We keep getting asked for a sorting grab by demolition and landscaping customers with mini excavators of 1.8 to 2.5 t. They want to pick brick, timber and roots out of a heap and let the soil fall back, without changing tools all day. I want a fixed two-shell hydraulic grab, no rotator. It should open left and right as seen from the cab, so the driver sees both edges. Think 150 a year at a middle price: sturdy and repairable, not a showpiece.

It hangs on the CW05 quick coupler: two hook plates 20 mm thick and 182 mm apart inside, running fore and aft. Each has a 42 mm round hook seat at one end, and at the other a wedge jaw that faces away, its bottom about 240 mm from the seat's centre. The machines have one double-acting circuit, 250 bar and 25 L/min, with G 3/8 hose ends. Keep it under 155 kg, no wider than 450 mm across the shells so it gets in beside walls, and under 1 m tall when shut, hooks included. It should open at least 800 mm between the edges and hold at least 50 L.

It has to carry 500 kg, press with 7.5 kN at the edges when just shut, and close in under two seconds. If a hose bursts, the load stays put. Drivers will sweep rubble aside by slewing with the grab shut, so allow 5 kN sideways on an edge. It lives outdoors in grit and rain, and the owner must be able to change worn edges in the yard with hand tools.

**Design reasoning**

**What 110 kN has to do**

The hard number is 7.5 kN at the edges when just shut, because a linkage that opens wide usually has little leverage left at that point. I put the two shell pivots 296 mm apart and the blade edges 483 mm from them. A swing of 58° a side takes the edges from 1 mm to about 918 mm apart.

A cylinder pin 19 mm outboard of each pivot and 97 mm above it has an arm of 97 mm with the grab open and 35.6 mm with it shut. At 250 bar a 75 mm bore pushes 4,418 mm² × 25 N/mm² = 110 kN, so each shell gets 3.93 kN m when shut. Greased pins at a friction of 0.12 take about 110 kN × 0.12 × (16 + 17.5) mm = 0.44 kN m. What is left over a 460 mm arm is about 7.5 kN. A 70 mm bore would give 6.6 kN, so 75 is the least for this. Wide open, the edges press with over 27 kN. The stroke is 146 mm, and 25 L/min moves the piston at 94 mm/s, so closing takes 1.6 s.

**One cylinder, and something to keep the shells honest**

Two cylinders anchored to the frame would each need the same bore, with twice the hoses and holding valves, and the shells could still close unevenly. I use one cylinder, 75/40 × 150, that floats between the levers of both shells. Alone it would let an uneven load tip both shells to one side, so they must be tied together.

Toothed segments would do it with lower forces, but at 148 mm pitch radius they would sit open to the rubble. I choose a timing link from the right shell's cylinder pin down to a lug below the left pivot. The lug sits 20 mm inboard of that pivot, and its height follows from one condition: the link is equally long with the grab open and shut, so both shells reach both ends together. That gives a link of 333 mm.

The price is a short arm, about 22 mm on each shell when shut. If one shell is held fast at full pressure, the link takes 110.4 kN × 35.6 / 21.6 = 182 kN, and I size the parts for 183. A bar of 20 × 45 mm in S355 then sees 203 MPa. Euler's 560 kN lies past its yield at 900 mm² × 345 MPa = 310 kN, so by Johnson's formula it buckles at 310 × (1 − 310 / (4 × 560)) = 267 kN. The link pin bends under half the load over 19.5 mm: 91.5 kN × 19.5 mm / 3,142 mm³ = 570 MPa. So the pins are 42CrMo4, bought quenched and tempered to 900 to 1,100 MPa, then induction hardened and ground. Lever and link pins are 32 mm, pivot pins 35 mm.

Beside a 32 mm bore in a 12 mm lever with a 28 mm lobe, half the link's load gives 91.5 kN / 288 mm² = 318 MPa. The right shell's inner lever can take 72 kN of the cylinder's push on top, which makes about 570 MPa. S355 won't bear that, so levers and lugs are cut from the 450 HB wear plate I need for the blades anyway. The 10 mm cheeks are the same steel: I estimate up to 560 MPa in them with one shell held fast, still to be tested.

**Shells that drop the soil**

Each shell hangs on a 70 × 8 mm cross tube. Levers, pivot ears, two 10 mm side plates and an 8 mm middle rib are all welded to it. If half the open torque goes to each side, the tube sees 5.4 kN m / 43,500 mm³ = 124 MPa in shear.

The skin is 6 mm wear plate with twelve slots of 30 × 80 mm, and two 8 mm straps across it take the scraping. A tine grab would drop soil better but lose half-bricks. Six small bends on a press brake shape the skin, so it needs no rolling. The slots are cut flat with bridges left in, which are milled out after bending.

The edge is a 400 × 118 × 12 mm blade of wear plate on a welded S355 lip, held by four countersunk M12 screws with lock nuts. A welded edge would be cheaper, but the owner couldn't change it in the yard.

At 150 a year no casting pays for its pattern. Everything I make is laser-cut plate, turned bar or sawn tube, and what is joined for good is MAG welded. Plates up to about 300 mm are tumbled, and longer ones, apart from the blades, get a 0.3 mm chamfer. The wear-steel cheeks, levers, lugs, side plates and ribs are welded with preheat.

**The frame, the head and the hoses inside**

The frame is a box 236 mm wide: two cheeks, two end walls arched over the barrel, a floor notched for the link and a top plate. A 50 mm neck carries a flange, and the coupler head is bolted to it with ten M12. Welding the head on would save the joint, but then a bent hook would scrap the frame. A 5 kN sweep on the shut grab acts 708 mm below the joint: 5 × 708 / 260 = 13.6 kN on a row of four bolts, 3.4 kN each against roughly 33 kN of preload. The same sweep puts 5 × 460 / 43.6 = 53 kN into the link.

I buy the cylinder tested, with eyes and a valve pad, and screw a counterbalance valve straight to it. No hose lies between valve and cylinder, so a burst can't drop the load. The valve relieves at 325 bar.

Outside hoses would snag, so two sleeved DN8 hoses loop over the barrel inside the frame, from banjos on the valve to bulkhead elbows in the end walls. The barrel moves across the plane of the loops, so the elbows have live swivels that keep the hoses from twisting. A 190 × 100 mm window in each cheek, under a 3 mm cover, gives access.

The pivots run in hardened, grooved steel bushes. They have no seals: fresh grease pushes the grit out. Every nipple sits in a pocket under a rubber plug.

**Putting it together**

Welding pulls, so I decide where each bore is made. The frame's bosses are bored after welding, from outside, the second side located on pegs in the first. Levers and ears are bored loose, and mandrels hold them in line in the shell jig; pins with 0.25 mm play take up the rest. Shims between bush and ear, 0 to 3 mm, set the end float. Four stop blocks are welded on at a trial fit with 1 mm between the edges. The piston on the cylinder's base stops the opening.

After paint, the bushes go in. The valve is bolted on the cylinder at the bench. The bulkhead elbows, with their hoses on, go into the frame through the neck, then cylinder and link are laid in. Each lever pin goes in where it clears the cheek: with the shells hung and swung shut, or with its shell still standing off the pivots. The lower link pin and the head follow. The hoses' banjos are bolted to the valve last, through the far window with the grab shut, and then the covers go on. For service the lever pins are drawn with the shells hung and swung shut.

**Check against the brief**

- Mass under 155 kg: met. My budget is 131 kg; the parts add up to about 138 kg.
- Width up to 450 mm: met, 400 mm.
- Height shut under 1 m: met, 880 mm with the hooks.
- Opening of 800 mm: met, 918 mm, and to left and right of the cab, since the hook plates run square to the opening.
- 50 L: not shown. The space between the skins is about 60 L by estimate, but the side plates leave the middle of both ends open, where loose rubble can run out. To be tested by filling; if it holds less than 50 L, the side plates must reach further across the ends.
- 500 kg: met when the load lies in the shells. Shut, it asks 2.45 kN × 148 / 35.6 = 10 kN of the cylinder's 110. Missed for a thin piece pinched between the edges: at a friction of 0.3 it slips at about 450 kg, and sooner as its own weight prises the edges apart by 2.45 kN × 148 / 460 = 0.8 kN, worth about 50 kg. The bore must grow to at least 83 mm, which holds 450 × (83 / 75)² − 50 = 501 kg and closes in 1.9 s; how much more a wet piece needs has to be tested, but past 85 mm, where 5,675 mm² × 146 mm at 25 L/min already takes 2.0 s, the grab closes too slowly. Link, pins, levers and cheeks then have to be worked out for at least 22% more push, and for the 325 bar that the trapped oil can reach when a load prises one shell.
- 7.5 kN when shut: to be tested. There is no margin if the pins run dry; the 83 mm bore would give 7.5 × (83 / 75)² = 9.2 kN.
- Closing in two seconds: met, 1.6 s at 25 L/min.
- Load held after a hose burst: to be tested on the first grab. The valve sits on the cylinder, so no hose can empty it.
- 5 kN sweep: link and head bolts carry a single sweep by calculation; how many the link's seams bear has to be worked out for fatigue, and the shells' seams are to be tested.
- Soil falls through: slots of 30 mm; to be tested with wet clay.
- Edges changed with hand tools: met, four screws a blade.
- Grit and rain: to be tested. The unsealed bushes depend on regular greasing.
- CW05 fit: to be tested on a coupler gauge before the first head is welded.
- Oil supply: met, one double-acting circuit and two G 3/8 fittings.
- Middle price at 150 a year: not costed. Plate, welding hours and the bought cylinder have to be priced before release.

Two weak spots remain. The hoses are tight: I estimate the lower one bends to about 45 mm at its inside, which is its rated limit, and passes within 1 mm of the barrel. Rubbed through, it would spray oil at 250 bar, so its loop must be laid anew, clear of the larger cylinder and wider than its limit through the whole stroke; that may cost a wider frame. And as the blades wear, the stop blocks take load that the edges should share, so blades must be renewed once the gap passes about 4 mm.

Neither the larger bore nor the new hose loop is in the model that follows, and both hold up its release.

design.py (build123d, millimetres) builds the pieces and their assembly, and ends with product, the parts list, where each made piece names the folder of its shop programs. Its other words: bodies: what moves as one, the first standing still; joins: how the copies of a body hold; joints: a tree, each at 0 in the pose drawn; stops: copies that meet at the end of a range; loops: pins that close a linkage; cables: drawn only; order: each copy with the way it comes from, and how far; show: about six seconds of the product at work; stands: false if it is held, hung or bolted down; mounted: what a wall, door or bench holds; part_of: the larger machine; digs: goes into the ground; carries: the load of its use; yearly: how many are made in a year; spec: the ratings, loads, sizes and flows of such a product; drives: what moves each axis; tools: tool points with their payload. Part 1 of 2:

FILE: design.py
"""Fixed sorting grab for 1.8 to 2.5 t excavators: two slotted shells, one floating cylinder, a timing link and a CW05 hook head.

 Plates are drawn flat, as they are cut; those of a shell have their origin on its pivot, with x outward and y up.
Parts of the cylinder have their origin on its base pin, with z toward the rod, x up and the valve toward +y."""
from math import acos, asin, atan2, cos, degrees, hypot, pi, radians, sin, tan

from build123d import *


# The seams are listed with the joins; their beads are not drawn
EDGE_BREAK = 0.3

# ---- Mechanism
PIVOT_X, PIVOT_Z = 148, 370
TUBE_AT = (85, 19)  # shell tube, from the pivot
LEVER_AT = (19, 97)  # cylinder pin, from the pivot: its arm is 97 open and 35.6 shut
LUG_X = -20  # lower pin of the timing link, inboard of the left pivot: the link has like arms on both shells as they meet
MAIN_D, PIN_D = 35, 32  # pivot pins, and lever and link pins
PIN_PLAY, END_PLAY, LEAD_IN = 0.25, 0.5, 0.8  # the jig's mandrels hold the bores in line within the pins' play; a pressed bush keeps 0.2 of it
EYE_GAP, PIN_SPARE = 1, 1.5  # for the pull of the welds: room beside an eye, and length of a pin over its plates
BLADE_GAP = 1  # a shim between the edges at the trial fit, when the stop blocks are welded on against the ears

# ---- Frame
CHEEK_Y, CHEEK_T = 108, 10  # inner face, thickness
CHEEK_TOP, CHEEK_TOP_X = 548, 134
CHEEK_BOTTOM, CHEEK_CROWN, CHEEK_FOOT_X = 303, 318, (112, 160)
CHEEK_KINK, HORN_TIP = (165, 466), (231, 440)
CHEEK_LOBE_R, HORN_R = 46, 40
WINDOW = (190, 100, 15)  # service opening under the cover
COVER, COVER_T, COVER_Z, COVER_BOLT_X = (258, 132, 18), 3, 474, 115
TOP_PLATE, TOP_T = (278, 254, 4), 10
NECK_WINDOW = (150, 150, 20)  # hose way through top plate and flange
NECK_X, NECK_Y, NECK_H, NECK_T, NECK_SET_BACK = 84, 104, 50, 12, 4
FLANGE, FLANGE_T, FLANGE_SLIT = (282, 278, 8), 10, 1
WALL_X, WALL_T, WALL_LEG_Z, WALL_LEG_W, ARCH_R = 100, 8, 420, 16, 52
FLOOR_Z, FLOOR_T, FLOOR_NOTCH, FLOOR_SLOT = 320, 8, (-46, 16), (-4, 30)  # floor; the lugs' notch ends at x, y; the link's slot at x, and is so wide
BOSS_D, BOSS_Y, BOSS_L = 75, 92, 32
STOP_T, STOP_BACK, STOP_HEEL, STOP_FACE = 20, -35, (-32, -33), (34, 63)  # the face lies so far along the closed ear
FITTING_Y, FITTING_Z, FITTING_HOLE, FITTING_L = 77, 526, 17, 56  # the carrier's hose nuts stand clear of cheek and top plate; the left fitting is as long as the right one

# ---- Head
BASE_T, BASE_WINDOW = 10, (90, 110, 5)
BOLT_X, BOLT_PITCH_Y, BOLT_HOLE = 130, 85, 13
RISER_X, RISER_T, RISER_H, RISER_FOOT, RISER_TOP = 82, 20, 27, 256, 344
HOOK_X, HOOK_T = 91, 20
# CW05 coupler profile (y, height over the riser, radius): hose notch, front hook, lifting arch, rear seat, wedge jaw
HOOK_OUTLINE = [(-174, 0, 1), (-2, 0), (-2, 35, 14), (45, 35, 14), (45, 0), (175, 0), (191, 129, 40), (133, 129, 2), (133, 111, 1), (156, 111, 21),
                (156, 69, 21), (100, 69, 32), (63, 135, 45), (-35, 120, 16), (-47, 69, 20), (-82, 69, 20), (-90, 117, 2), (-157, 105, 2),
                (-154, 86, 2), (-107, 89, 18), (-104, 63, 8), (-142, 41, 40)]
HOOK_EYE, HOOK_EYE_R, HOOK_EYE_SILL = (26, 66), 37, 69
BOW, BOW_OPENING, BOW_T, BOW_AT, BOW_LEAN = (34, 69, 8), (21, 43, 4), 12, (-133, 722), 11

# ---- Shells
BLADE_W, BLADE_H, BLADE_T, BLADE_BEVEL = 400, 118, 12, (8, 14)
LIP_FOOT, LIP_H, LIP_T, LIP_BEVEL = 12, 110, 12, (9, 16)
BLADE_BOLT_Z, BLADE_BOLT_PITCH, COUNTERSINK_D = 60, 100, 27
SKIN_W, SKIN_T, SKIN_R, SKIN_K = 364, 6, 18, 0.43
SKIN_SLOPE, SKIN_FLATS, SKIN_BENDS = 6, (89, 21, 24, 63, 16, 16), (11, 11, 15, 20, 15, 12)
SLOT_W, SLOT_L, SLOT_PITCH, SLOT_ROWS = 30, 80, 87.5, (95, 235, 372)  # rows: along the skin from the tube
DRAIN, DRAIN_AT = (20, 12), (28, 13)
STRAP_W, STRAP_T, STRAP_ROWS = 40, 8, (173, 311)
SIDE_T, SIDE_NOSE_R, SIDE_BACK_R, SIDE_BACK_Z = 10, 46, 150, -90
SIDE_THROAT, SIDE_TOE, SIDE_TIP_Z = (165, -128, -70), (340, -270, 80), 32
SIDE_HOLES, SIDE_HOLE_D = [(181, -22), (259, -129), (267, -260)], 11
RIB_T, RIB_TIP_Z = 8, 40
TUBE_D, TUBE_WALL, TUBE_PLAY = 70, 8, 0.4  # cold-drawn tube; the laser's kerf offset sets the play to each batch
TUBE_VENT = (4, 50)  # for welding, under the skin
CAP_D, CAP_T, CAP_SPIGOT = 80, 7, 4
EAR_Y, EAR_T, EAR_R, EAR_COLLAR_R = 128, 12, 38, 45
LEVER_T, LEVER_R, LEVER_LOBE_R, LEVER_FOOT = 12, 28, 33, 17
OUTER_LEVER_Y, INNER_LEVER_Y = 83, -(RIB_T + LEVER_T) / 2  # middles of the plates; the inner one lies against the rib
LEVER_RING_R, SKIN_NOTCH = 49, 35  # the inner plate rings the tube, through a notch in the skin
LEVER_HOLLOW = (2, 40, -25)  # clears the barrel when the grab is shut
SPACER_D = 45
KEEPER, KEEPER_T, KEEPER_LEAN = (20, 40), 10, -40

# ---- Pins, bushes and link
MAIN_HEAD, MAIN_FLAT, MAIN_HUB = (48, 5), 20, (28, 7)
PIN_HEAD, PIN_FLAT, PIN_THREAD = (44, 6), 18, (20, 1, 13.5)  # thread: diameter, pitch, length
NIPPLE_POCKET, NIPPLE_TAP, GREASE_D = (16, 14), 8, 4
RETAINER, RETAINER_SPIGOT, RETAINER_HOLE, RETAINER_TAP = (44, 5), (24, 4), (11, 22.4), 18
BUSH_WALL, BUSH_FLANGE, BUSH_COLLAR, BUSH_PRESS = 3, 2, 7, 0.06
MAIN_BUSH_L, LONG_BUSH_L, GREASE_GROOVE, GROOVE_LAND = 30, 25, (0.7, 3, 6), 4  # grooves: depth, width, and as many as the swing needs to wet the whole pin
SHIM = (35, 45, 1.5)  # between bush and ear, chosen from 0 to 3 to leave the end play; the levers stay 3 clear of the bosses
EYE_D, EYE_W, EYE_SEAT = 55, 50, 25
GUARD_D, GUARD_H, GUARD_SEAT_D = 22, NIPPLE_POCKET[1], 22.5
# With one shell held fast, the link takes up to 183 kN: 205 MPa in its bar, 220 across the upper eye, 180 across the lower, 150 in the seams and 115 on the bushes
LINK_T, LINK_H, LINK_FORK = 20, 45, (62, 10, 60)  # forks round the eyes: height, and from the pin to the tips and to the root
HOLDER, HOLDER_T, HOLDER_PITCH, HOLDER_BITE, HOLDER_LEAN = (22, 46), 6, 26, 5, 34  # axle holder of the lower link pin

# ---- Cylinder: 75 / 40 x 150, bought tested; places along it count from the base pin
CYL_Y, BORE, BARREL_D, ROD_D, FULL_STROKE, SLIDE_PLAY = 22, 75, 90, 40, 150, 0.1
STUB_D, SADDLE_AT, BASE_FROM, BASE_BEVEL, BARREL_TO, GLAND_D, GLAND_TO = 45, 20, 44, 7, 280, 80, 288
PISTON_FROM, PISTON_L, STOP_D, PORT_ROOM = 60, 32, 60, 8  # the piston rests on the base when the grab is open; a ring of oil stays at each port
PAD_FROM, PAD_TO, PAD_X, PAD_FACE, PAD_BACK = 147, 256, (-43, 30), 50, 25  # pad for the holding valve
PORT_D, PIPE_D, PIPE_AT, PORT_BOSS = 6, 10, (-33, 39), 16  # steel pipe from the pad to the cap end
VALVE_T, VALVE_L, VALVE_TOP, VALVE_PORT_PITCH, VALVE_PORT_DEPTH = 28, 90, 42, 46, 14
VALVE_SCREWS_X, VALVE_SCREW_PITCH, VALVE_CBORE, VALVE_TAP = (-23, 23), 76, 6.5, 10.5  # the tapped holes are blind, clear of the pad's oil ways
CARTRIDGE, PORT_RING_SEAT = (22, 10, 10, 22), (13, 1.5)  # hexagon and adjuster; the cartridge's cavity, d20, lies between the ports and 25 from any screw
G38_D, G38_PITCH, G38_AF, HOSE_D, FERRULE = 16.66, 1.337, 22, 15.5, (19, 24)  # G 3/8 ports and DN8 hose
BANJO, BANJO_GALLERY, BANJO_NECK, BONDED_SEAL = (28, 20), (22, 10), 18, (17.3, 23.8, 2)
ELBOW_AT = (22, 14)  # end of the hose nut on a bulkhead elbow: from its shank, and from the wall
SWIVEL_BODY, SWIVEL_CAP = (24, 26), (18, 4)  # the elbow's square housing, and the cap on its spindle
ELBOW_TILT = 3  # the elbows point up, so that the hoses clear the barrel
BANJO_TURNS = (30, -23)  # splayed from straight across the barrel, so that each hose makes a wide loop
HOSE_LOOPS = ([(43, -11, 524), (24, -72, 532), (-38, -83, 537), (-79, -34, 534)],  # upper hose with the grab open
              [(-74, -20, 518), (-39, -77, 518), (27, -84, 522), (74, -36, 528)])  # lower hose


def polar(origin, length, angle):
    return origin[0] + length * cos(radians(angle)), origin[1] + length * sin(radians(angle))


def turned(point, angle):
    return polar((0, 0), hypot(*point), degrees(atan2(point[1], point[0])) + angle)


def skin_point(along, out=0):
    """Point and heading so far along the skin's flat blank, and so far out from its inner face."""
    heading = -SKIN_SLOPE
    point = polar(TUBE_AT, TUBE_D / 2, heading + 90)
    for flat, bend in zip(SKIN_FLATS, SKIN_BENDS):
        if along <= flat + 1e-6:
            break
        centre = polar(polar(point, flat, heading), SKIN_R, heading - 90)
        along -= flat + radians(bend) * (SKIN_R + SKIN_K * SKIN_T)
        heading -= bend
        point = polar(centre, SKIN_R, heading + 90)
    return polar(polar(point, along, heading), out, heading + 90), heading


# ---- Sizes that follow
BEND_LENGTHS = [radians(bend) * (SKIN_R + SKIN_K * SKIN_T) for bend in SKIN_BENDS]
BEND_STARTS = [sum(SKIN_FLATS[:k + 1]) + sum(BEND_LENGTHS[:k]) for k in range(len(SKIN_BENDS))]
BENDS_END = BEND_STARTS[-1] + BEND_LENGTHS[-1]
LIP_X, LIP_TOP = skin_point(BENDS_END)[0][0], LIP_FOOT + LIP_H - PIVOT_Z
SKIN_L = BENDS_END + skin_point(BENDS_END)[0][1] - LIP_TOP
EDGE = (LIP_X + LIP_T + BLADE_BEVEL[0], -PIVOT_Z)
SWING = degrees(atan2(EDGE[0], PIVOT_Z) + asin((PIVOT_X - BLADE_GAP / 2) / hypot(*EDGE)))
EYES_APART = 2 * (PIVOT_X + LEVER_AT[0])
STROKE = 2 * (turned(LEVER_AT, -SWING)[0] - LEVER_AT[0])
CYL_Z = PIVOT_Z + LEVER_AT[1]
# Seen from the left shell, the lower link pin is as far from the right lever's pin when open as when shut: so both shells swing alike.
SEEN_OPEN = (-2 * PIVOT_X - LEVER_AT[0], LEVER_AT[1])
SEEN_SHUT = turned((SEEN_OPEN[0] - STROKE / 2, turned(LEVER_AT, -SWING)[1]), SWING)
LUG_AT = (LUG_X, ((hypot(*SEEN_SHUT) ** 2 - hypot(*SEEN_OPEN) ** 2) / 2 - LUG_X * (SEEN_SHUT[0] - SEEN_OPEN[0])) / (SEEN_SHUT[1] - SEEN_OPEN[1]))
UPPER_PIN, LOWER_PIN = (EYES_APART / 2, CYL_Z), (-PIVOT_X - LUG_AT[0], PIVOT_Z + LUG_AT[1])
LINK_L = hypot(UPPER_PIN[0] - LOWER_PIN[0], UPPER_PIN[1] - LOWER_PIN[1])
LINK_SLOPE = degrees(atan2(UPPER_PIN[1] - LOWER_PIN[1], UPPER_PIN[0] - LOWER_PIN[0]))
TUBE_LEAN = degrees(atan2(TUBE_AT[1], TUBE_AT[0]))
TUBE_L = SKIN_W + 2 * SIDE_T
LEVER_NOTCH = (2 * SKIN_NOTCH, LEVER_T + 2 * TUBE_PLAY)  # about the skin's edge
EAR_UNDER = TUBE_AT[1] - EAR_COLLAR_R
FORK_IN, FORK_OUT = OUTER_LEVER_Y - LEVER_T / 2, OUTER_LEVER_Y + LEVER_T / 2
SPACER_L = FORK_IN - CYL_Y - EYE_W / 2 - EYE_GAP
LINK_Y, LINK_EYE_W = (INNER_LEVER_Y - OUTER_LEVER_Y) / 2, OUTER_LEVER_Y + INNER_LEVER_Y - LEVER_T - 2 * EYE_GAP
MAIN_PIN_L = EAR_Y + EAR_T - FORK_IN + PIN_SPARE
BASE_PIN_L, ROD_PIN_L = 2 * FORK_OUT + PIN_SPARE, FORK_OUT - INNER_LEVER_Y + LEVER_T / 2 + PIN_SPARE
HUB_TOP, GREASE_AT = MAIN_HEAD[1] + MAIN_HUB[1], BOSS_Y + BOSS_L - MAIN_BUSH_L / 2 - EAR_Y - EAR_T
LUG_FACE = INNER_LEVER_Y + LEVER_T / 2
LINK_PIN_L, LINK_PIN_END, LINK_GREASE_AT = FORK_OUT + LUG_FACE + PIN_SPARE, HOLDER_T + 6, LINK_Y - LUG_FACE
NECK_Z = CHEEK_TOP + TOP_T
FLANGE_Z = NECK_Z + NECK_H
BASE_Z = FLANGE_Z + FLANGE_T
RISER_Z = BASE_Z + BASE_T
HOOK_Z = RISER_Z + RISER_H
HEAD_BOLTS = [(s * BOLT_X, k * BOLT_PITCH_Y) for s in (1, -1) for k in (-1.5, -0.5, 0.5, 1.5)] + [(0, k * BOLT_PITCH_Y) for k in (-1.5, 1.5)]
BLADE_BOLTS = [k * BLADE_BOLT_PITCH for k in (-1.5, -0.5, 0.5, 1.5)]
SLOT_COLUMNS = [k * SLOT_PITCH for k in (-1.5, -0.5, 0.5, 1.5)]
HOLDER_AT = polar(LUG_AT, PIN_D / 2 - HOLDER_BITE + HOLDER[0] / 2, HOLDER_LEAN)
HOLDER_SLOT_X = PIN_D / 2 - HOLDER_BITE - END_PLAY / 2
HOLDER_SCREWS = [polar(polar(HOLDER_AT, 2, HOLDER_LEAN), s * HOLDER_PITCH / 2, HOLDER_LEAN + 90) for s in (1, -1)]
PIPE_R, PIPE_ANGLE = hypot(*PIPE_AT), degrees(atan2(PIPE_AT[1], PIPE_AT[0]))
PISTON_TO = PISTON_FROM + PISTON_L
GLAND_FROM = PISTON_TO + FULL_STROKE
CAP_PORT, ROD_PORT = PISTON_FROM - PORT_ROOM / 2, GLAND_FROM + PORT_ROOM / 2
VALVE_Y, VALVE_Z = PAD_FACE + VALVE_T / 2, PAD_FROM + VALVE_L / 2
VALVE_SCREWS = [(x, VALVE_Z + s * VALVE_SCREW_PITCH / 2) for x in VALVE_SCREWS_X for s in (-1, 1)]
VALVE_PORTS = [VALVE_Z + s * VALVE_PORT_PITCH / 2 for s in (-1, 1)]  # cap end, rod end
BANJO_STACK = BANJO[1] + 2 * BONDED_SEAL[2]
UP = (Align.CENTER, Align.CENTER, Align.MIN)
DOWN = (Align.CENTER, Align.CENTER, Align.MAX)


# ---- Sketch helpers
def closed_face(bends):
    """A face of arcs (start, middle, end) and sharp corners (point,), joined by straight lines."""
    edges = []
    for here, after in zip(bends, bends[1:] + bends[:1]):
        if len(here) == 3:
            edges.append(Edge.make_three_point_arc(*here))
        if (Vector(here[-1]) - Vector(after[0])).length > 1e-5:
            edges.append(Edge.make_line(here[-1], after[0]))
    face = Face(Wire(edges))
    return face if face.normal_at().Z > 0 else -face


def rounded(*corners):
    """A polygon of corners (x, y) or (x, y, radius)."""
    bends = []
    for before, here, after in zip(corners[-1:] + corners[:-1], corners, corners[1:] + corners[:1]):
        point = Vector(here[:2])
        if len(here) == 2:
            bends.append((point,))
            continue
        back, on = (Vector(before[:2]) - point).normalized(), (Vector(after[:2]) - point).normalized()
        half = radians(back.get_angle(on)) / 2
        leg = here[2] / tan(half)
        bends.append((point + back * leg, point + (back + on).normalized() * (here[2] / sin(half) - here[2]), point + on * leg))
    return closed_face(bends)


def wrapped(*lobes):
    """An outline that runs anticlockwise over corners (x, y), round lobes (x, y, radius) and through hollows (x, y, -radius)."""
    lobes = [(*lobe, 0)[:3] for lobe in lobes]
    normals = [degrees(atan2(b[1] - a[1], b[0] - a[0]) - acos((a[2] - b[2]) / hypot(b[0] - a[0], b[1] - a[1]))) for a, b in zip(lobes, lobes[1:] + lobes[:1])]
    bends = []
    for lobe, start, end in zip(lobes, normals[-1:] + normals[:-1], normals):
        sweep = (end - start) % 360 if lobe[2] > 0 else -((start - end) % 360)
        bends.append([polar(lobe, lobe[2], start + sweep * f) for f in ((0, 0.5, 1) if lobe[2] else (0,))])
    return closed_face(bends)


def section(*corners):
    """Half a section (radius, z), to be revolved about Z."""
    return Plane.XZ * rounded(*corners)


def turned_section(outside, inside=None):
    """Half a section from its outer and inner profiles, both in the order of rising z."""
    return section(*outside, *(inside or [(0, outside[0][1]), (0, outside[-1][1])])[::-1])


def groove(radius, depth, width, at):
    """The corners of a groove, in the order of rising z; a negative depth cuts outward from a bore."""
    return [(radius, at), (radius - depth, at), (radius - depth, at + width), (radius, at + width)]


def skin_line(out):
    """The skin's bends as corners, so far out from its inner face."""
    return [(*polar(point, (SKIN_R + out) * tan(radians(bend) / 2), heading), SKIN_R + out)
            for (point, heading), bend in zip((skin_point(start, out) for start in BEND_STARTS), SKIN_BENDS)]


def tube_seat(foot, lower):
    """What is cut from a plate that sits on the tube and ends at the angle `lower`, and lies on the skin for the length `foot`."""
    over = [skin_point(0, SKIN_T)[0], skin_point(foot, SKIN_T)[0]] if foot else []
    top = skin_point(foot, SKIN_T + 3 if foot else 15)[0]
    return rounded(TUBE_AT, polar(TUBE_AT, 100, lower), (250, -50), polar(top, 100, -SKIN_SLOPE), top, *over[::-1])


# ---- Frame
def make_cheek():
    tube = (PIVOT_X + TUBE_AT[0], PIVOT_Z + TUBE_AT[1])
    over = polar(tube, HORN_R, TUBE_LEAN + 90)  # the horn stays clear of the shell tube
    heel = polar(over, (HORN_TIP[0] - over[0]) / cos(radians(TUBE_LEAN)), TUBE_LEAN)
    kink = polar(CHEEK_KINK, 14, 44)
    half = [(CHEEK_FOOT_X[0], CHEEK_BOTTOM), (CHEEK_FOOT_X[1], CHEEK_BOTTOM), (PIVOT_X, PIVOT_Z, CHEEK_LOBE_R), (*tube, -HORN_R), heel,
            (HORN_TIP[0] - 3, HORN_TIP[1] - 2, 3), (*kink, -13), (CHEEK_TOP_X, CHEEK_TOP)]
    with BuildPart() as cheek:
        with BuildSketch():
            add(wrapped((0, CHEEK_CROWN), *half, *[(-lobe[0], *lobe[1:]) for lobe in reversed(half)]))
            with Locations((0, COVER_Z)):
                RectangleRounded(*WINDOW, mode=Mode.SUBTRACT)
                with GridLocations(2 * COVER_BOLT_X, 0, 2, 1):
                    Circle(4, mode=Mode.SUBTRACT)  # M8
            with Locations((PIVOT_X, PIVOT_Z), (-PIVOT_X, PIVOT_Z)):
                Circle((BOSS_D + TUBE_PLAY) / 2, mode=Mode.SUBTRACT)
        extrude(amount=CHEEK_T)
    return cheek.part


def make_end_wall(leg):
    """A wall across the frame with an arch for the cylinder; leg: the corners from the foot of its short leg up to the arch."""
    floor = FLOOR_Z + FLOOR_T
    with BuildPart() as wall:
        with BuildSketch():
            add(wrapped((CHEEK_Y, floor), (CHEEK_Y, CHEEK_TOP), (-CHEEK_Y, CHEEK_TOP), (-CHEEK_Y, WALL_LEG_Z), *leg, (CYL_Y, CYL_Z - 1, -ARCH_R), (CYL_Y + ARCH_R, floor)))
            with Locations((FITTING_Y, FITTING_Z)):
                Circle(FITTING_HOLE / 2, mode=Mode.SUBTRACT)
        extrude(amount=WALL_T)
    return wall.part


def make_right_wall():
    return make_end_wall([(WALL_LEG_W - CHEEK_Y, WALL_LEG_Z), (WALL_LEG_W - CHEEK_Y + 20, CYL_Z + 10, -20)])  # wide, for the link


def make_left_wall():
    return make_end_wall([(CYL_Y - ARCH_R, WALL_LEG_Z)])


def make_floor():
    end, (notch_x, notch_y), (slot_x, slot_w) = WALL_X + WALL_T, FLOOR_NOTCH, FLOOR_SLOT
    near, far = LINK_Y - slot_w / 2, LINK_Y + slot_w / 2
    with BuildPart() as floor:
        with BuildSketch():
            add(rounded((notch_x, -CHEEK_Y), (end, -CHEEK_Y), (end, CHEEK_Y), (-end, CHEEK_Y), (-end, notch_y, 5), (notch_x, notch_y, 15),
                        (notch_x, far, 5), (slot_x, far, 8), (slot_x, near, 8), (notch_x, near, 5)))
        extrude(amount=FLOOR_T)
    return floor.part


def make_top_plate():
    with BuildPart() as plate:
        with BuildSketch():
            RectangleRounded(*TOP_PLATE)
            RectangleRounded(*NECK_WINDOW, mode=Mode.SUBTRACT)
        extrude(amount=TOP_T)
    return plate.part


def make_flat(length, width, thickness):
    with BuildPart() as flat:
        with BuildSketch():
            Rectangle(length, width)
        extrude(amount=thickness)
    return flat.part


def make_neck_side():
    return make_flat(2 * NECK_Y, NECK_H, NECK_T)


def make_neck_end():
    return make_flat(2 * NECK_X, NECK_H, NECK_T)


def make_joint_plate(window, thickness):
    with BuildPart() as plate:
        with BuildSketch():
            RectangleRounded(*FLANGE)
            RectangleRounded(*window, mode=Mode.SUBTRACT)
            with Locations(*HEAD_BOLTS):
                Circle(BOLT_HOLE / 2, mode=Mode.SUBTRACT)
        extrude(amount=thickness)
    return plate.part


def make_neck_flange():
    """The laser enters the bolt holes between the corners from the edge, and leaves a slit at each."""
    with BuildPart() as flange:
        add(make_joint_plate(NECK_WINDOW, FLANGE_T))
        with BuildSketch():
            for x, y in HEAD_BOLTS:
                if x == 0 or abs(y) < BOLT_PITCH_Y:
                    with Locations(Location((x, y), degrees(atan2(0, x) if x else atan2(y, 0)))):
                        Rectangle(2 * BOLT_HOLE, FLANGE_SLIT, align=(Align.MIN, Align.CENTER))
        extrude(amount=FLANGE_T, mode=Mode.SUBTRACT)
    return flange.part


def make_sleeve(outside, bore, length):
    with BuildPart() as sleeve:
        with BuildSketch():
            Circle(outside / 2)
            Circle(bore / 2, mode=Mode.SUBTRACT)
        extrude(amount=length)
        chamfer(sleeve.edges().filter_by(GeomType.CIRCLE), LEAD_IN)
    return sleeve.part


def make_pivot_boss():
    return make_sleeve(BOSS_D, MAIN_D + 2 * BUSH_WALL, BOSS_L)


def make_stop_block():
    upper, lower = (turned((along, EAR_UNDER), -SWING) for along in STOP_FACE)  # the closing stop, under the ear
    with BuildPart() as block:
        with BuildSketch():
            add(rounded((STOP_BACK, lower[1], 1), (*lower, 1), (*upper, 3), (*STOP_HEEL, 2)))
        extrude(amount=STOP_T)
    return block.part


def make_cover():
    with BuildPart() as cover:
        with BuildSketch():
            RectangleRounded(*COVER)
            with GridLocations(2 * COVER_BOLT_X, 0, 2, 1):
                Circle(4.5, mode=Mode.SUBTRACT)
        extrude(amount=COVER_T)
    return cover.part


# ---- Head
def make_head_base():
    return make_joint_plate(BASE_WINDOW, BASE_T)


def make_riser():
    foot, top = RISER_FOOT / 2, RISER_TOP / 2
    with BuildPart() as riser:
        with BuildSketch():
            add(rounded((-foot, 0), (foot, 0), (top, RISER_H - 3), (top, RISER_H), (-top, RISER_H), (-top, RISER_H - 3)))
        extrude(amount=RISER_T)
    return riser.part


def make_hook_plate():
    with BuildPart() as plate:
        with BuildSketch():
            add(rounded(*HOOK_OUTLINE))
        extrude(amount=HOOK_T)
        with BuildSketch() as eye:
            with Locations(HOOK_EYE):
                Circle(HOOK_EYE_R)
            split(bisect_by=Plane.ZX.offset(HOOK_EYE_SILL))
            fillet(eye.vertices(), 3)
        extrude(amount=HOOK_T, mode=Mode.SUBTRACT)
    return plate.part


def make_guard_bow():
    (out, high, radius), (inner, gap, inner_radius) = BOW, BOW_OPENING
    with BuildPart() as bow:
        with BuildSketch():
            add(rounded((0, -high / 2), (out, -high / 2, radius), (out, high / 2, radius), (0, high / 2),
                        (0, gap / 2), (inner, gap / 2, inner_radius), (inner, -gap / 2, inner_radius), (0, -gap / 2)))
        extrude(amount=BOW_T)
    return bow.part


# ---- Shells
def side_outline():
    back = LIP_X + LIP_T + 1
    return wrapped((*TUBE_AT, SIDE_NOSE_R), SIDE_THROAT, SIDE_TOE, (LIP_X, SIDE_TIP_Z - PIVOT_Z), (LIP_X, LIP_TOP), (back, LIP_TOP),
                   (back - SIDE_BACK_R, SIDE_BACK_Z, SIDE_BACK_R))


def make_side_plate():
    with BuildPart() as plate:
        with BuildSketch():
            add(side_outline())
            with Locations(TUBE_AT):
                Circle((TUBE_D + TUBE_PLAY) / 2, mode=Mode.SUBTRACT)
            with Locations(*SIDE_HOLES):
                Circle(SIDE_HOLE_D / 2, mode=Mode.SUBTRACT)
        extrude(amount=SIDE_T)
    return plate.part


def make_rib():
    tip = RIB_TIP_Z - PIVOT_Z
    with BuildPart() as rib:
        with BuildSketch():
            add(side_outline())
            add(rounded(TUBE_AT, skin_point(20, -15)[0], skin_point(20)[0], *skin_line(0), (LIP_X, tip), (TUBE_AT[0], tip)), mode=Mode.INTERSECT)
            with Locations(TUBE_AT):
                Circle(TUBE_D / 2, mode=Mode.SUBTRACT)
        extrude(amount=RIB_T)
    return rib.part


def skin_plane(along, out=0, across=0):
    """A plane that lies on the skin, with x along it and z outward."""
    point, heading = skin_point(along, out)
    return Plane(origin=(*point, across), x_dir=polar((0, 0), 1, heading), z_dir=polar((0, 0), 1, heading + 90))


def make_skin(side):
    with BuildPart() as skin:
        with BuildSketch():
            add(rounded(skin_point(0)[0], *skin_line(0), skin_point(SKIN_L)[0], skin_point(SKIN_L, SKIN_T)[0], *skin_line(SKIN_T)[::-1], skin_point(0, SKIN_T)[0]))
        extrude(amount=SKIN_W / 2, both=True)
        for row in SLOT_ROWS:
            ends = (row - (SLOT_L - SLOT_W) / 2, row + (SLOT_L - SLOT_W) / 2)
            with BuildSketch(*[Plane.XY.offset(column) for column in SLOT_COLUMNS]):
                add(rounded(*[skin_point(end, out)[0] for end, out in ((ends[0], -5), (ends[1], -5), (ends[1], 25), (ends[0], 25))]))
            extrude(amount=SLOT_W / 2, both=True, mode=Mode.SUBTRACT)
            with Locations(*[skin_plane(end, SKIN_T / 2, column) for end in ends for column in SLOT_COLUMNS]):
                Cylinder(SLOT_W / 2, 2 * SKIN_T + 4, mode=Mode.SUBTRACT)
        with BuildSketch(skin_plane(DRAIN_AT[0], 0, -side * DRAIN_AT[1])):
            RectangleRounded(*DRAIN, 2)
        extrude(amount=SKIN_T, mode=Mode.SUBTRACT)
        with BuildSketch(skin_plane(0, 0, -side * INNER_LEVER_Y)):
            RectangleRounded(*LEVER_NOTCH, TUBE_PLAY)
        extrude(amount=SKIN_T, mode=Mode.SUBTRACT)
    return skin.part


def make_right_skin():
    return make_skin(1)


def make_left_skin():
    return make_skin(-1)


def make_wear_strap():
    return make_flat(STRAP_W, SKIN_W, STRAP_T)


def make_wear_bar(height, thickness, bevel):
    """A bar with its edge on the x axis and its bevelled inner face on top; bevel: how deep, how wide."""
    with BuildPart() as bar:
        with BuildSketch(Plane.YZ):
            add(rounded((0, 0), (height, 0), (height, thickness), (bevel[1], thickness), (0, thickness - bevel[0])))
        extrude(amount=BLADE_W / 2, both=True)
    return bar.part


def make_lip():
    with BuildPart() as lip:
        add(make_wear_bar(LIP_H, LIP_T, LIP_BEVEL))
        with Locations(*[(x, BLADE_BOLT_Z - LIP_FOOT) for x in BLADE_BOLTS]):
            Hole(BOLT_HOLE / 2)
    return lip.part


def make_blade():
    with BuildPart() as blade:
        add(make_wear_bar(BLADE_H, BLADE_T, BLADE_BEVEL))
        with Locations(*[-Plane((x, BLADE_BOLT_Z, 0)) for x in BLADE_BOLTS]):
            CounterSinkHole(BOLT_HOLE / 2, COUNTERSINK_D / 2, counter_sink_angle=90)
    return blade.part


def make_shell_tube():
    with BuildPart() as tube:
        with BuildSketch():
            Circle(TUBE_D / 2)
            Circle(TUBE_D / 2 - TUBE_WALL, mode=Mode.SUBTRACT)
        extrude(amount=TUBE_L / 2, both=True)
        with Locations(Plane.YZ.offset(TUBE_D / 2) * Pos(0, TUBE_VENT[1])):
            Hole(TUBE_VENT[0] / 2, depth=2 * TUBE_WALL)
    return tube.part


def cap_profile():
    spigot, rim = TUBE_D / 2 - TUBE_WALL - 0.3, CAP_D / 2
    return [(spigot - 1, -CAP_SPIGOT), (spigot, 1 - CAP_SPIGOT), (spigot, 0), (rim, 0), (rim, 2), (rim - 5, CAP_T)]


def make_tube_cap():
    with BuildPart() as cap:
        revolve(turned_section(cap_profile()), Axis.Z)
    return cap.part


def make_pivot_ear():
    waist = polar((0, 0), EAR_R + 10, degrees(asin((EAR_UNDER - 10) / (EAR_R + 10))))
    with BuildPart() as ear:
        with BuildSketch():
            add(wrapped((0, 0, EAR_R), (*waist, -9.999), (*TUBE_AT, EAR_COLLAR_R)))
            add(tube_seat(0, -70), mode=Mode.SUBTRACT)
            with Locations(TUBE_AT):
                Circle((TUBE_D + TUBE_PLAY) / 2, mode=Mode.SUBTRACT)
            Circle(MAIN_D / 2, mode=Mode.SUBTRACT)
        extrude(amount=EAR_T)
    return ear.part


def make_shell_arm(lobes, holes, seat=None):
    """A plate that is welded on the shell tube, with bores (place, diameter); without a seat it rings the tube."""
    with BuildPart() as arm:
        with BuildSketch():
            add(wrapped(*lobes))
            if seat:
                add(seat, mode=Mode.SUBTRACT)
            with Locations(TUBE_AT):
                Circle((TUBE_D + TUBE_PLAY) / 2, mode=Mode.SUBTRACT)
            for place, diameter in holes:
                with Locations(place):
                    Circle(diameter / 2, mode=Mode.SUBTRACT)
        extrude(amount=LEVER_T)
    return arm.part


def lever_back():
    return [skin_point(LEVER_FOOT, SKIN_T + 3)[0], (*LEVER_AT, LEVER_R)]


def lever_ring():
    """Round the tube, and up through the skin's notch, flush with it."""
    return [(*TUBE_AT, LEVER_RING_R), *[skin_point(along, out)[0] for along, out in ((SKIN_NOTCH, 0), (SKIN_NOTCH, SKIN_T), (LEVER_FOOT, SKIN_T))]]


def make_outer_lever():
    lobes = [(*TUBE_AT, EAR_COLLAR_R), polar(TUBE_AT, 60, 0), *lever_back(), (0, 0, LEVER_LOBE_R)]
    return make_shell_arm(lobes, [((0, 0), MAIN_D), (LEVER_AT, PIN_D)], tube_seat(LEVER_FOOT, -80))


def make_inner_lever():
    """It takes two thirds of the cylinder's push: 90 MPa in the ring seams, less what the seams to skin and rib take."""
    return make_shell_arm([*lever_ring(), *lever_back(), LEVER_HOLLOW], [(LEVER_AT, PIN_D)])


def make_link_arm():
    return make_shell_arm([(*TUBE_AT, EAR_COLLAR_R), (0, 0, LEVER_LOBE_R), (*LUG_AT, LEVER_R)], [((0, 0), MAIN_D), (LUG_AT, PIN_D)], tube_seat(0, -80))


def make_link_lug():
    """The left shell's inner lever runs on down to the link. The hole on the pivot's axis lets the jig's mandrel and the key for the pivot pin through."""
    holes = [(LEVER_AT, PIN_D), ((0, 0), MAIN_D + 1), (LUG_AT, PIN_D), *[(place, 8) for place in HOLDER_SCREWS]]  # M8
    return make_shell_arm([*lever_ring(), *lever_back(), (*LUG_AT, LEVER_R)], holes)


def make_spacer():
    return make_sleeve(SPACER_D, PIN_D, SPACER_L)


def make_keeper():
    return make_flat(*KEEPER, KEEPER_T)


# ---- Pins, bushes and link
def pivot_pin_profile():
    shank, (head, head_t), hub = (MAIN_D - PIN_PLAY) / 2, MAIN_HEAD, MAIN_HUB[0] / 2
    return [(shank - 1, -MAIN_PIN_L), (shank, 2 - MAIN_PIN_L), *groove(shank, 0.4, 2, -2)[:3], (head / 2, 0), (head / 2, head_t - 1), (head / 2 - 1, head_t),
            (hub, head_t), (hub, HUB_TOP - 1.5), (hub - 1.5, HUB_TOP)]


def make_pivot_pin():
    with BuildPart() as pin:
        revolve(turned_section(pivot_pin_profile()), Axis.Z)
        split(bisect_by=Plane.YZ.offset(MAIN_FLAT), keep=Keep.BOTTOM)
        with Locations((0, 0, HUB_TOP)):
            Hole(NIPPLE_POCKET[0] / 2, depth=NIPPLE_POCKET[1])
            Hole(3, depth=NIPPLE_POCKET[1] + NIPPLE_TAP)  # M6
            Hole(2.5, depth=HUB_TOP - GREASE_AT + 2.5)
        with Locations(Plane.YZ.offset(MAIN_D / 2) * Pos(0, GREASE_AT)):
            Hole(GREASE_D / 2, depth=MAIN_D / 2)
        with Locations(-Plane.XY.offset(-MAIN_PIN_L)):
            Hole(RETAINER_SPIGOT[0] / 2, depth=RETAINER_SPIGOT[1] + END_PLAY)
            Hole(5, depth=RETAINER_TAP)  # M10
            Hole(4.25, depth=RETAINER_TAP + 3)
    return pin.part


def retainer_profile():
    (disc, disc_t), spigot, spigot_h = RETAINER, (RETAINER_SPIGOT[0] - 0.2) / 2, RETAINER_SPIGOT[1]
    return [(spigot - 0.5, -spigot_h), (spigot, 0.5 - spigot_h), (spigot, 0), (disc / 2, 0), (disc / 2, disc_t - 1), (disc / 2 - 1, disc_t)]


def make_retainer():
    with BuildPart() as retainer:
        revolve(turned_section(retainer_profile()), Axis.Z)
        with Locations((0, 0, RETAINER[1])):
            CounterSinkHole(RETAINER_HOLE[0] / 2, RETAINER_HOLE[1] / 2, counter_sink_angle=90)
    return retainer.part


def lever_pin_profile(length):
    shank, (head, head_t), (thread, _, thread_l) = (PIN_D - PIN_PLAY) / 2, PIN_HEAD, PIN_THREAD
    tip = -length - thread_l
    return [(thread / 2 - 1, tip), (thread / 2, tip + 1), *groove(thread / 2, 0.8, 2.5, -length - 2.5)[:3], (shank - 1, -length), (shank, 2 - length),
            *groove(shank, 0.4, 2, -2)[:3], (head / 2, 0), (head / 2, head_t - 1.5), (head / 2 - 1.5, head_t)]


def make_lever_pin(length):
    with BuildPart() as pin:
        revolve(turned_section(lever_pin_profile(length)), Axis.Z)
        split(bisect_by=Plane.YZ.offset(PIN_FLAT), keep=Keep.BOTTOM)
    return pin.part


def make_base_pin():
    return make_lever_pin(BASE_PIN_L)


def make_rod_pin():
    return make_lever_pin(ROD_PIN_L)


def link_pin_profile():
    shank = (PIN_D - PIN_PLAY) / 2
    return [(shank - 1, -LINK_PIN_L), (shank, 2 - LINK_PIN_L), (shank, LINK_PIN_END - 1), (shank - 1, LINK_PIN_END)]


def make_link_pin():
    """It is greased through its end, out of the load's way; the cross hole lies on the neutral axis when the grab is shut."""
    with BuildPart() as pin:
        revolve(turned_section(link_pin_profile()), Axis.Z)
        with Locations((HOLDER_SLOT_X, 0, HOLDER_T / 2)):
            Box(PIN_D, PIN_D, HOLDER_T + END_PLAY, align=(Align.MIN, Align.CENTER, Align.CENTER), mode=Mode.SUBTRACT)
        with Locations((0, 0, LINK_PIN_END)):
            Hole(NIPPLE_POCKET[0] / 2, depth=NIPPLE_POCKET[1])
            Hole(3, depth=NIPPLE_POCKET[1] + NIPPLE_TAP)  # M6
            Hole(2.5, depth=LINK_PIN_END - LINK_GREASE_AT + 2.5)
        with Locations(Plane.XZ.offset(PIN_D / 2) * Pos(0, LINK_GREASE_AT)):
            Hole(GREASE_D / 2, depth=PIN_D / 2)
    return pin.part


def make_axle_holder():
    with BuildPart() as holder:
        with BuildSketch():
            RectangleRounded(*HOLDER, 3)
            with Locations((2, 0)), GridLocations(0, HOLDER_PITCH, 1, 2):
                Circle(4.5, mode=Mode.SUBTRACT)
        extrude(amount=HOLDER_T)
    return holder.part


def make_upper_link_eye():
    with BuildPart() as eye:
        with Locations((0, 0, -LINK_EYE_W / 2)):
            add(make_lower_link_eye())
        with Locations(Plane.YZ.offset(EYE_D / 2)):
            CounterBoreHole(3, GUARD_SEAT_D / 2, EYE_D / 2 - EYE_SEAT, depth=EYE_D / 2)  # seat of the guard, and M6
    return eye.part


def make_lower_link_eye():
    return make_sleeve(EYE_D, PIN_D + 2 * BUSH_WALL, LINK_EYE_W)


def make_nipple_guard():
    return make_sleeve(GUARD_D, NIPPLE_POCKET[0], GUARD_H)


def make_link_bar():
    fork, tips, root = LINK_FORK
    half = [(LINK_L / 2 - root, LINK_H / 2, 30), (LINK_L / 2 - root / 2, fork / 2, 30), (LINK_L / 2 - tips, fork / 2)]
    upper = [(-x, *rest) for x, *rest in reversed(half)] + half
    with BuildPart() as bar:
        with BuildSketch():
            add(rounded(*upper, *[(x, -y, *rest) for x, y, *rest in reversed(upper)]))
            with GridLocations(LINK_L, 0, 2, 1):
                Circle(EYE_D / 2, mode=Mode.SUBTRACT)
        extrude(amount=LINK_T)
    return bar.part


# ---- Bought cylinder: its seals, bushes, seams and plugs are left out
def make_barrel():
    stub, rim, gland, bore, stop = STUB_D / 2, BARREL_D / 2, GLAND_D / 2, BORE / 2, STOP_D / 2
    with BuildPart() as barrel:
        revolve(turned_section([(stub, SADDLE_AT), (stub, BASE_FROM - 3), (stub + 3, BASE_FROM), (rim - BASE_BEVEL, BASE_FROM), (rim, BASE_FROM + BASE_BEVEL),
                                (rim, BARREL_TO - 2), (rim - 2, BARREL_TO), (gland, BARREL_TO), (gland, GLAND_TO - 2), (gland - 2, GLAND_TO)]), Axis.Z)
        Cylinder(EYE_D / 2, BARREL_D, rotation=(90, 0, 0), mode=Mode.SUBTRACT)  # saddle for the eye
        with BuildSketch(Plane.XY.offset(PAD_FROM)):
            add(rounded((PAD_X[0], PAD_BACK), (PAD_X[1], PAD_BACK), (PAD_X[1], PAD_FACE), (PAD_X[0], PAD_FACE)))
        extrude(amount=PAD_TO - PAD_FROM)
        with BuildSketch(Plane.XY.offset(CAP_PORT - PORT_BOSS / 2)):
            SlotCenterPoint(polar((0, 0), bore, PIPE_ANGLE), PIPE_AT, PORT_BOSS)
        extrude(amount=PORT_BOSS)
        with Locations((*PIPE_AT, CAP_PORT)):
            Cylinder(PIPE_D / 2, PAD_FROM - CAP_PORT, align=UP)
        revolve(turned_section([(stop, PISTON_FROM), (stop, PISTON_FROM - PORT_ROOM), (bore, PISTON_FROM - PORT_ROOM), (bore, GLAND_FROM + PORT_ROOM),
                                (stop, GLAND_FROM + PORT_ROOM), (stop, GLAND_FROM), (ROD_D / 2, GLAND_FROM), (ROD_D / 2, GLAND_TO)]), Axis.Z, mode=Mode.SUBTRACT)
        for port, valve_port in zip((CAP_PORT, ROD_PORT), VALVE_PORTS):
            with Locations((*PIPE_AT, (port + valve_port) / 2)):
                Cylinder(PORT_D / 2, abs(port - valve_port) + PORT_D + 1, mode=Mode.SUBTRACT)
            with Locations(Plane((*PIPE_AT, port), z_dir=polar((0, 0), -1, PIPE_ANGLE))):
                Cylinder(PORT_D / 2 - 0.25, PIPE_R - bore + 2, align=UP, mode=Mode.SUBTRACT)
            with Locations(Plane((PIPE_AT[0], PAD_FACE, valve_port), z_dir=(0, 1, 0))):
                Hole(PORT_D / 2 - 0.25, depth=PAD_FACE - PIPE_AT[1])
        with Locations(*[Plane((x, PAD_FACE, z), z_dir=(0, 1, 0)) for x, z in VALVE_SCREWS]):
            Hole(3, depth=VALVE_TAP)  # M6
    return barrel.part


def make_piston_rod():
    piston, rod = (BORE - SLIDE_PLAY) / 2, (ROD_D - SLIDE_PLAY) / 2
    with BuildPart() as piston_rod:
        revolve(turned_section([(piston, PISTON_FROM), (piston, PISTON_TO), (rod, PISTON_TO), (rod, EYES_APART - SADDLE_AT)]), Axis.Z)
        with Locations((0, 0, EYES_APART)):
            Cylinder(EYE_D / 2, BARREL_D, rotation=(90, 0, 0), mode=Mode.SUBTRACT)  # saddle for the eye
    return piston_rod.part


def make_cylinder_eye():
    with BuildPart() as eye:
        with Locations((0, 0, -EYE_W / 2)):
            add(make_sleeve(EYE_D, PIN_D, EYE_W))
        Cylinder(PIN_D / 2 + BUSH_WALL, 2 * GREASE_D, mode=Mode.SUBTRACT)  # grease room between its two bushes
        with Locations(Plane.YZ.offset(EYE_SEAT - 1)):
            Cylinder(GUARD_D / 2, GUARD_H + 1, align=UP)
        with Locations(Plane.YZ.offset(EYE_SEAT + GUARD_H)):
            CounterBoreHole(3, NIPPLE_POCKET[0] / 2, GUARD_H, depth=EYE_SEAT + GUARD_H)  # M6
    return eye.part


# ---- Bought parts
def make_ring(inner, outer, width, at=0):
    with BuildPart() as ring:
        revolve(section((inner / 2, at), (outer / 2, at), (outer / 2, at + width), (inner / 2, at + width)), Axis.Z)
    return ring.part


def make_o_ring(bore, cord):
    with BuildPart() as ring:
        Torus((bore + cord) / 2, cord / 2)
    return ring.part


def make_bush(bore, length, flanged):
    """A ring groove feeds grooves along the bore; in a plain bush they open toward its mate, where the grease comes in."""
    inner, outer, (depth, width, count) = bore / 2, bore / 2 + BUSH_WALL + BUSH_PRESS / 2, GREASE_GROOVE
    flange, top = (inner + BUSH_COLLAR, BUSH_FLANGE) if flanged else (outer, 0)
    with BuildPart() as bush:
        revolve(turned_section([(outer - 0.4, -length), (outer, 1 - length), *([(outer, 0), (flange, 0)] if flanged else []), (flange, top - 0.5), (flange - 0.5, top)],
                               [(inner + 0.5, -length), (inner, 0.5 - length), *groove(inner, -depth - 0.3, width, -(length + width) / 2), (inner, top - 0.5), (inner + 0.5, top)]), Axis.Z)
        with BuildSketch(Plane.XY.offset(-GROOVE_LAND)):
            with PolarLocations(inner, count):
                Rectangle(2 * depth, width)
        extrude(amount=GROOVE_LAND * (1 + flanged) - length, mode=Mode.SUBTRACT)
    return bush.part


def make_pivot_bush():
    return make_bush(MAIN_D, MAIN_BUSH_L, True)


def make_long_bush():
    return make_bush(PIN_D, LONG_BUSH_L, False)


def make_hexagon(across_flats, height, at=0):
    corner, flat = across_flats / 2 / cos(radians(30)), across_flats / 2
    bevel = min((corner - flat) * 0.6, height / 4)
    with BuildPart() as hexagon:
        with BuildSketch(Plane.XY.offset(at)):
            RegularPolygon(corner, 6)
        extrude(amount=height)
        revolve(section((0, at), (flat - 0.1, at), (corner + 0.1, at + bevel), (corner + 0.1, at + height - bevel), (flat - 0.1, at + height), (0, at + height)), Axis.Z, mode=Mode.INTERSECT)
    return hexagon.part


def make_hex_bolt(thread, length, across_flats, head):
    with BuildPart() as bolt:
        add(make_hexagon(across_flats, head))
        Cylinder(thread / 2, length, align=DOWN)
        chamfer(bolt.edges().sort_by(Axis.Z)[0], 0.6)
    return bolt.part


def make_socket_screw(outline, key, depth):
    with BuildPart() as screw:
        revolve(section(*outline), Axis.Z)
        with BuildSketch(Plane.XY.offset(outline[-1][1])):
            RegularPolygon(key / 2, 6, major_radius=False)
        extrude(amount=-depth, mode=Mode.SUBTRACT)
    return screw.part


def make_countersunk_screw(thread, length, key):
    r, head = thread / 2, 1.12 * thread
    return make_socket_screw([(0, -length), (r - 1, -length), (r, 1 - length), (r, r - head), (head, 0), (0, 0)], key, 0.36 * thread)


def make_lock_nut():
    with BuildPart() as nut:
        add(make_hexagon(18, 10.8))
        revolve(section((0, 10.8), (8.45, 10.8), (8.45, 14.4, 1.5), (0, 14.4)), Axis.Z)
        Hole(6)
    return nut.part


def make_ring_nut():
    with BuildPart() as nut:
        revolve(section((10, 0), (16, 0), (16, 6), (13.5, 6), (13.5, 9.6, 1.5), (10, 9.6)), Axis.Z)
        with PolarLocations(16, 4):
            Box(4, 4, 6, align=UP, mode=Mode.SUBTRACT)
    return nut.part


def make_grease_nipple():
    with BuildPart() as nipple:
        add(make_hexagon(7, 3))
        revolve(section((0, -5), (3, -5), (3, 1), (2.4, 1), (2.4, 5.5), (3.25, 7, 1), (2, 9.5), (0, 9.5)), Axis.Z)
        Hole(0.8)
    return nipple.part


def make_dust_plug():
    with BuildPart() as plug:
        revolve(section((0, -3), (7.5, -3), (8.1, -2), (8.1, 0), (10, 0), (10, 1.2, 0.6), (0, 1.2)), Axis.Z)
    return plug.part


def make_holding_valve():
    """Hose ports on top, the cartridge from below, and the cylinder's ports in its flange face; the ways through the cartridge are drawn straight"""
    hexagon, hexagon_h, adjuster, adjuster_h = CARTRIDGE
    with BuildPart() as valve:
        with BuildSketch(Plane.XY.offset(PAD_FROM)):
            add(rounded((PAD_X[0], PAD_FACE), (VALVE_TOP, PAD_FACE), (VALVE_TOP, PAD_FACE + VALVE_T), (PAD_X[0], PAD_FACE + VALVE_T)))
        extrude(amount=VALVE_L)
        with Locations(Plane((PAD_X[0], VALVE_Y, VALVE_Z), z_dir=(-1, 0, 0))):
            add(make_hexagon(hexagon, hexagon_h))
            Cylinder(adjuster / 2, adjuster_h, align=UP)
        with Locations(*[Plane((x, PAD_FACE + VALVE_T, z), z_dir=(0, 1, 0)) for x, z in VALVE_SCREWS]):
            CounterBoreHole(3.3, 5.5, VALVE_CBORE)
        with Locations(*[Plane((VALVE_TOP, VALVE_Y, z), z_dir=(1, 0, 0)) for z in VALVE_PORTS]):
            CounterBoreHole(PORT_D / 2 + 1, G38_D / 2, VALVE_PORT_DEPTH, depth=VALVE_TOP - PIPE_AT[0] + PORT_D / 2 + 1)
        with Locations(*[Plane((PIPE_AT[0], PAD_FACE, z), z_dir=(0, -1, 0)) for z in VALVE_PORTS]):
            CounterBoreHole(PORT_D / 2, PORT_RING_SEAT[0] / 2, PORT_RING_SEAT[1], depth=VALVE_T / 2)
    return valve.part

def make_banjo():
    """Hose end: its ring stands on z = 0 and its ferrule points to +x."""
    (ring, height), (ferrule, ferrule_l) = BANJO, FERRULE
    with BuildPart() as banjo:
        Cylinder(ring / 2, height, align=UP)
        with Locations(Plane.YZ * Pos(0, height / 2)):
            Cylinder(HOSE_D / 2, BANJO_NECK, align=UP)
            with Locations((0, 0, BANJO_NECK)):
                Cylinder(ferrule / 2, ferrule_l, align=UP)
            Cylinder(PORT_D / 2, BANJO_NECK + ferrule_l, align=UP, mode=Mode.SUBTRACT)
        Hole(G38_D / 2 + 0.1)
        with Locations((0, 0, height / 2)):
            Cylinder(BANJO_GALLERY[0] / 2, BANJO_GALLERY[1], mode=Mode.SUBTRACT)
    return banjo.part


def make_banjo_bolt():
    length = BANJO_STACK + VALVE_PORT_DEPTH - 2
    with BuildPart() as bolt:
        add(make_hexagon(G38_AF, 5, 1))
        Cylinder(BONDED_SEAL[1] / 2, 1, align=UP)
        Cylinder(G38_D / 2, length, align=DOWN)
        with Locations(-Plane.XY.offset(-length)):
            Hole(PORT_D / 2 + 1.5, depth=length - BANJO_STACK / 2 + PORT_D)
        with Locations(Plane.YZ * Pos(0, -BANJO_STACK / 2)):
            Cylinder(PORT_D / 2, 2 * G38_D, mode=Mode.SUBTRACT)
    return bolt.part


def make_bulkhead_elbow():
    """Its shank points to +z, out through the wall; the hose's nut and ferrule point to +x. Their cones seal metal on metal.
    The nut sits on a sealed spindle that turns in the housing under pressure, so the hose stays untwisted; spindle and housing are drawn as one"""
    (body, body_l), (cap, cap_l), nut_from = SWIVEL_BODY, SWIVEL_CAP, ELBOW_AT[0] - 12
    with BuildPart() as elbow:
        Cylinder(G38_D / 2, FITTING_L, align=UP)
        Cylinder(G38_AF / 2, ELBOW_AT[1] - body / 2, align=DOWN)
        with Locations(Plane.YZ * Pos(0, -ELBOW_AT[1])):
            with Locations((0, 0, nut_from)):
                Box(body, body, body_l, align=DOWN)
                Cylinder(cap / 2, body_l + cap_l, align=DOWN)
            add(make_hexagon(G38_AF, 12, nut_from))
            with Locations((0, 0, ELBOW_AT[0])):
                Cylinder(FERRULE[0] / 2, FERRULE[1], align=UP)
            Cylinder(PORT_D / 2, ELBOW_AT[0] + FERRULE[1], align=UP, mode=Mode.SUBTRACT)
        with Locations((0, 0, FITTING_L)):
            Hole(PORT_D / 2 + 1, depth=FITTING_L + ELBOW_AT[1] + PORT_D / 2 + 1)
    return elbow.part


def make_union_nut():
    with BuildPart() as nut:
        add(make_hexagon(G38_AF, 7))
        Hole(G38_D / 2)
    return nut.part


def make_blanking_cap():
    with BuildPart() as cap:
        add(make_hexagon(G38_AF, 12))
        revolve(section((0, 12), (9.5, 12), (9.5, 16, 2), (0, 16)), Axis.Z)
        Cylinder(G38_D / 2, 10, align=UP, mode=Mode.SUBTRACT)
    return cap.part


# ---- Places
SIDES = (1, -1)  # right, then left; of a pair across the grab, the one at -y comes first
ENDS = (-1, 1)
CORNERS = [(side, end) for side in SIDES for end in ENDS]
CYLINDER = Plane((UPPER_PIN[0], CYL_Y, CYL_Z), x_dir=(0, 0, 1), z_dir=(-1, 0, 0)).location


def in_shell(side, y=0, thickness=0):
    """The place of a plate of a shell, with its middle at y."""
    return Plane((side * PIVOT_X, y + side * thickness / 2, PIVOT_Z), x_dir=(side, 0, 0), z_dir=(0, -side, 0)).location


def across(x, y, z, way, lean=0, side=1):
    """A place whose z points along y (way is its sign), and whose x leans up from the outward way of that side."""
    return Plane((x, y, z), x_dir=(side * cos(radians(lean)), 0, sin(radians(lean))), z_dir=(0, way, 0)).location


def along(x, y, z, way=1):
    """A place whose z points along x (way is its sign), and whose y is up."""
    return Plane((x, y, z), x_dir=(0, way, 0), z_dir=(way, 0, 0)).location


def pivot(side, end, y):
    return across(side * PIVOT_X, end * y, PIVOT_Z, end, TUBE_LEAN, side)


def lever_pin(side, y, way=1):
    return across(side * UPPER_PIN[0], y, CYL_Z, way, KEEPER_LEAN, side)


CYLINDER_EYES = [across(side * UPPER_PIN[0], CYL_Y, CYL_Z, 1, 90) for side in SIDES]
LINK_EYES = [across(x, LINK_Y, z, 1, 90) for x, z in (UPPER_PIN, LOWER_PIN)]
EYE_ENDS = [eye * Rot(turn, 0, 0) * Pos(0, 0, LINK_EYE_W / 2) for eye in LINK_EYES for turn in (180, 0)]
LINK_PIN = across(LOWER_PIN[0], LUG_FACE, LOWER_PIN[1], 1, HOLDER_LEAN, -1)
GUARD_TOPS = [eye * Plane.YZ.offset(EYE_SEAT + GUARD_H).location for eye in (*CYLINDER_EYES, LINK_EYES[0])]
HUB_TOPS = [pivot(side, end, EAR_Y + EAR_T + HUB_TOP) for side, end in CORNERS]
GREASE_POINTS = [*GUARD_TOPS, LINK_PIN * Pos(0, 0, LINK_PIN_END), *HUB_TOPS]
RETAINERS = [pivot(side, end, FORK_IN - PIN_SPARE) * Rot(180, 0, 0) for side, end in CORNERS]
PIN_TIPS = [lever_pin(1, FORK_OUT - BASE_PIN_L, -1), lever_pin(-1, FORK_OUT - ROD_PIN_L, -1)]
COVER_SEATS = [across(x, end * (CHEEK_Y + CHEEK_T + COVER_T), COVER_Z, end) for end in ENDS for x in (-COVER_BOLT_X, COVER_BOLT_X)]
BLADE_SEATS = [along(side * (PIVOT_X + LIP_X), y, BLADE_BOLT_Z, -side) for side in SIDES for y in BLADE_BOLTS]
HOLDER_SEATS = [across(-PIVOT_X - x, LUG_FACE + HOLDER_T, PIVOT_Z + z, 1) for x, z in HOLDER_SCREWS]
UNIONS = [Plane((side * WALL_X, FITTING_Y, FITTING_Z), x_dir=(0, -1, 0), z_dir=(side, 0, 0)).location for side in SIDES]
ELBOWS = [union * Rot(0, 0, -side * ELBOW_TILT) for union, side in zip(UNIONS, SIDES)]
HOSE_PORTS = [CYLINDER * Plane((VALVE_TOP, VALVE_Y, z), x_dir=(0, -1, 0), z_dir=(1, 0, 0)).location for z in VALVE_PORTS]
BANJOS = [port * Pos(0, 0, BONDED_SEAL[2]) * Rot(0, 0, turn) for port, turn in zip(HOSE_PORTS, BANJO_TURNS)]

if __name__ == "__main__":
    cheek, neck_side, neck_end, pivot_boss, stop_block, cover = make_cheek(), make_neck_side(), make_neck_end(), make_pivot_boss(), make_stop_block(), make_cover()
    riser, hook_plate, guard_bow = make_riser(), make_hook_plate(), make_guard_bow()
    side_plate, rib, wear_strap, lip, blade, shell_tube, tube_cap = make_side_plate(), make_rib(), make_wear_strap(), make_lip(), make_blade(), make_shell_tube(), make_tube_cap()
    pivot_ear, outer_lever, spacer, keeper = make_pivot_ear(), make_outer_lever(), make_spacer(), make_keeper()
    pivot_pin, retainer, pivot_bush, long_bush, shim = make_pivot_pin(), make_retainer(), make_pivot_bush(), make_long_bush(), make_ring(*SHIM)
    cylinder_eye, grease_nipple, dust_plug = make_cylinder_eye(), make_grease_nipple(), make_dust_plug()
    head_bolt, cover_bolt, holder_bolt = make_hex_bolt(12, 40, 18, 7.5), make_hex_bolt(8, 14, 13, 5.3), make_hex_bolt(8, 16, 13, 5.3)
    lock_nut, ring_nut = make_lock_nut(), make_ring_nut()
    washer_8, washer_12, washer_20 = make_ring(8.4, 16, 1.6), make_ring(13, 24, 2.5), make_ring(21, 37, 3)
    blade_screw, retainer_screw = make_countersunk_screw(12, 45, 8), make_countersunk_screw(10, 20, 6)
    valve_screw = make_socket_screw([(0, -30), (2.4, -30), (3, -29.4), (3, 0), (5, 0), (5, 5.5), (4.5, 6), (0, 6)], 5, 3.3)
    port_ring, bonded_seal, banjo, banjo_bolt = make_o_ring(9, 2), make_ring(*BONDED_SEAL), make_banjo(), make_banjo_bolt()
    bulkhead_elbow, union_nut, blanking_cap = make_bulkhead_elbow(), make_union_nut(), make_blanking_cap()
    assembly = Compound(children=[
        *[across(0, end * (CHEEK_Y + CHEEK_T / 2) + CHEEK_T / 2, 0, -1) * cheek for end in ENDS],  # Cheek
        along(WALL_X, 0, 0) * make_right_wall(),  # Right wall-1
        along(-WALL_X - WALL_T, 0, 0) * make_left_wall(),  # Left wall-1
        Pos(0, 0, FLOOR_Z) * make_floor(),  # Floor-1
        Pos(0, 0, CHEEK_TOP) * make_top_plate(),  # Top plate-1
        *[along(side * NECK_X, 0, NECK_Z + NECK_H / 2, side) * neck_side for side in SIDES],  # Neck side
        *[across(0, end * (NECK_Y - NECK_SET_BACK - NECK_T), NECK_Z + NECK_H / 2, end) * neck_end for end in ENDS],  # Neck end
        Pos(0, 0, FLANGE_Z) * make_neck_flange(),  # Neck flange-1
        *[pivot(side, end, BOSS_Y) * pivot_boss for side, end in CORNERS],  # Pivot boss
        *[in_shell(side, end * (CHEEK_Y + CHEEK_T + STOP_T / 2), STOP_T) * stop_block for side, end in CORNERS],  # Stop block
        *[pivot(side, end, BOSS_Y + BOSS_L) * pivot_bush for side, end in CORNERS],  # Pivot bush
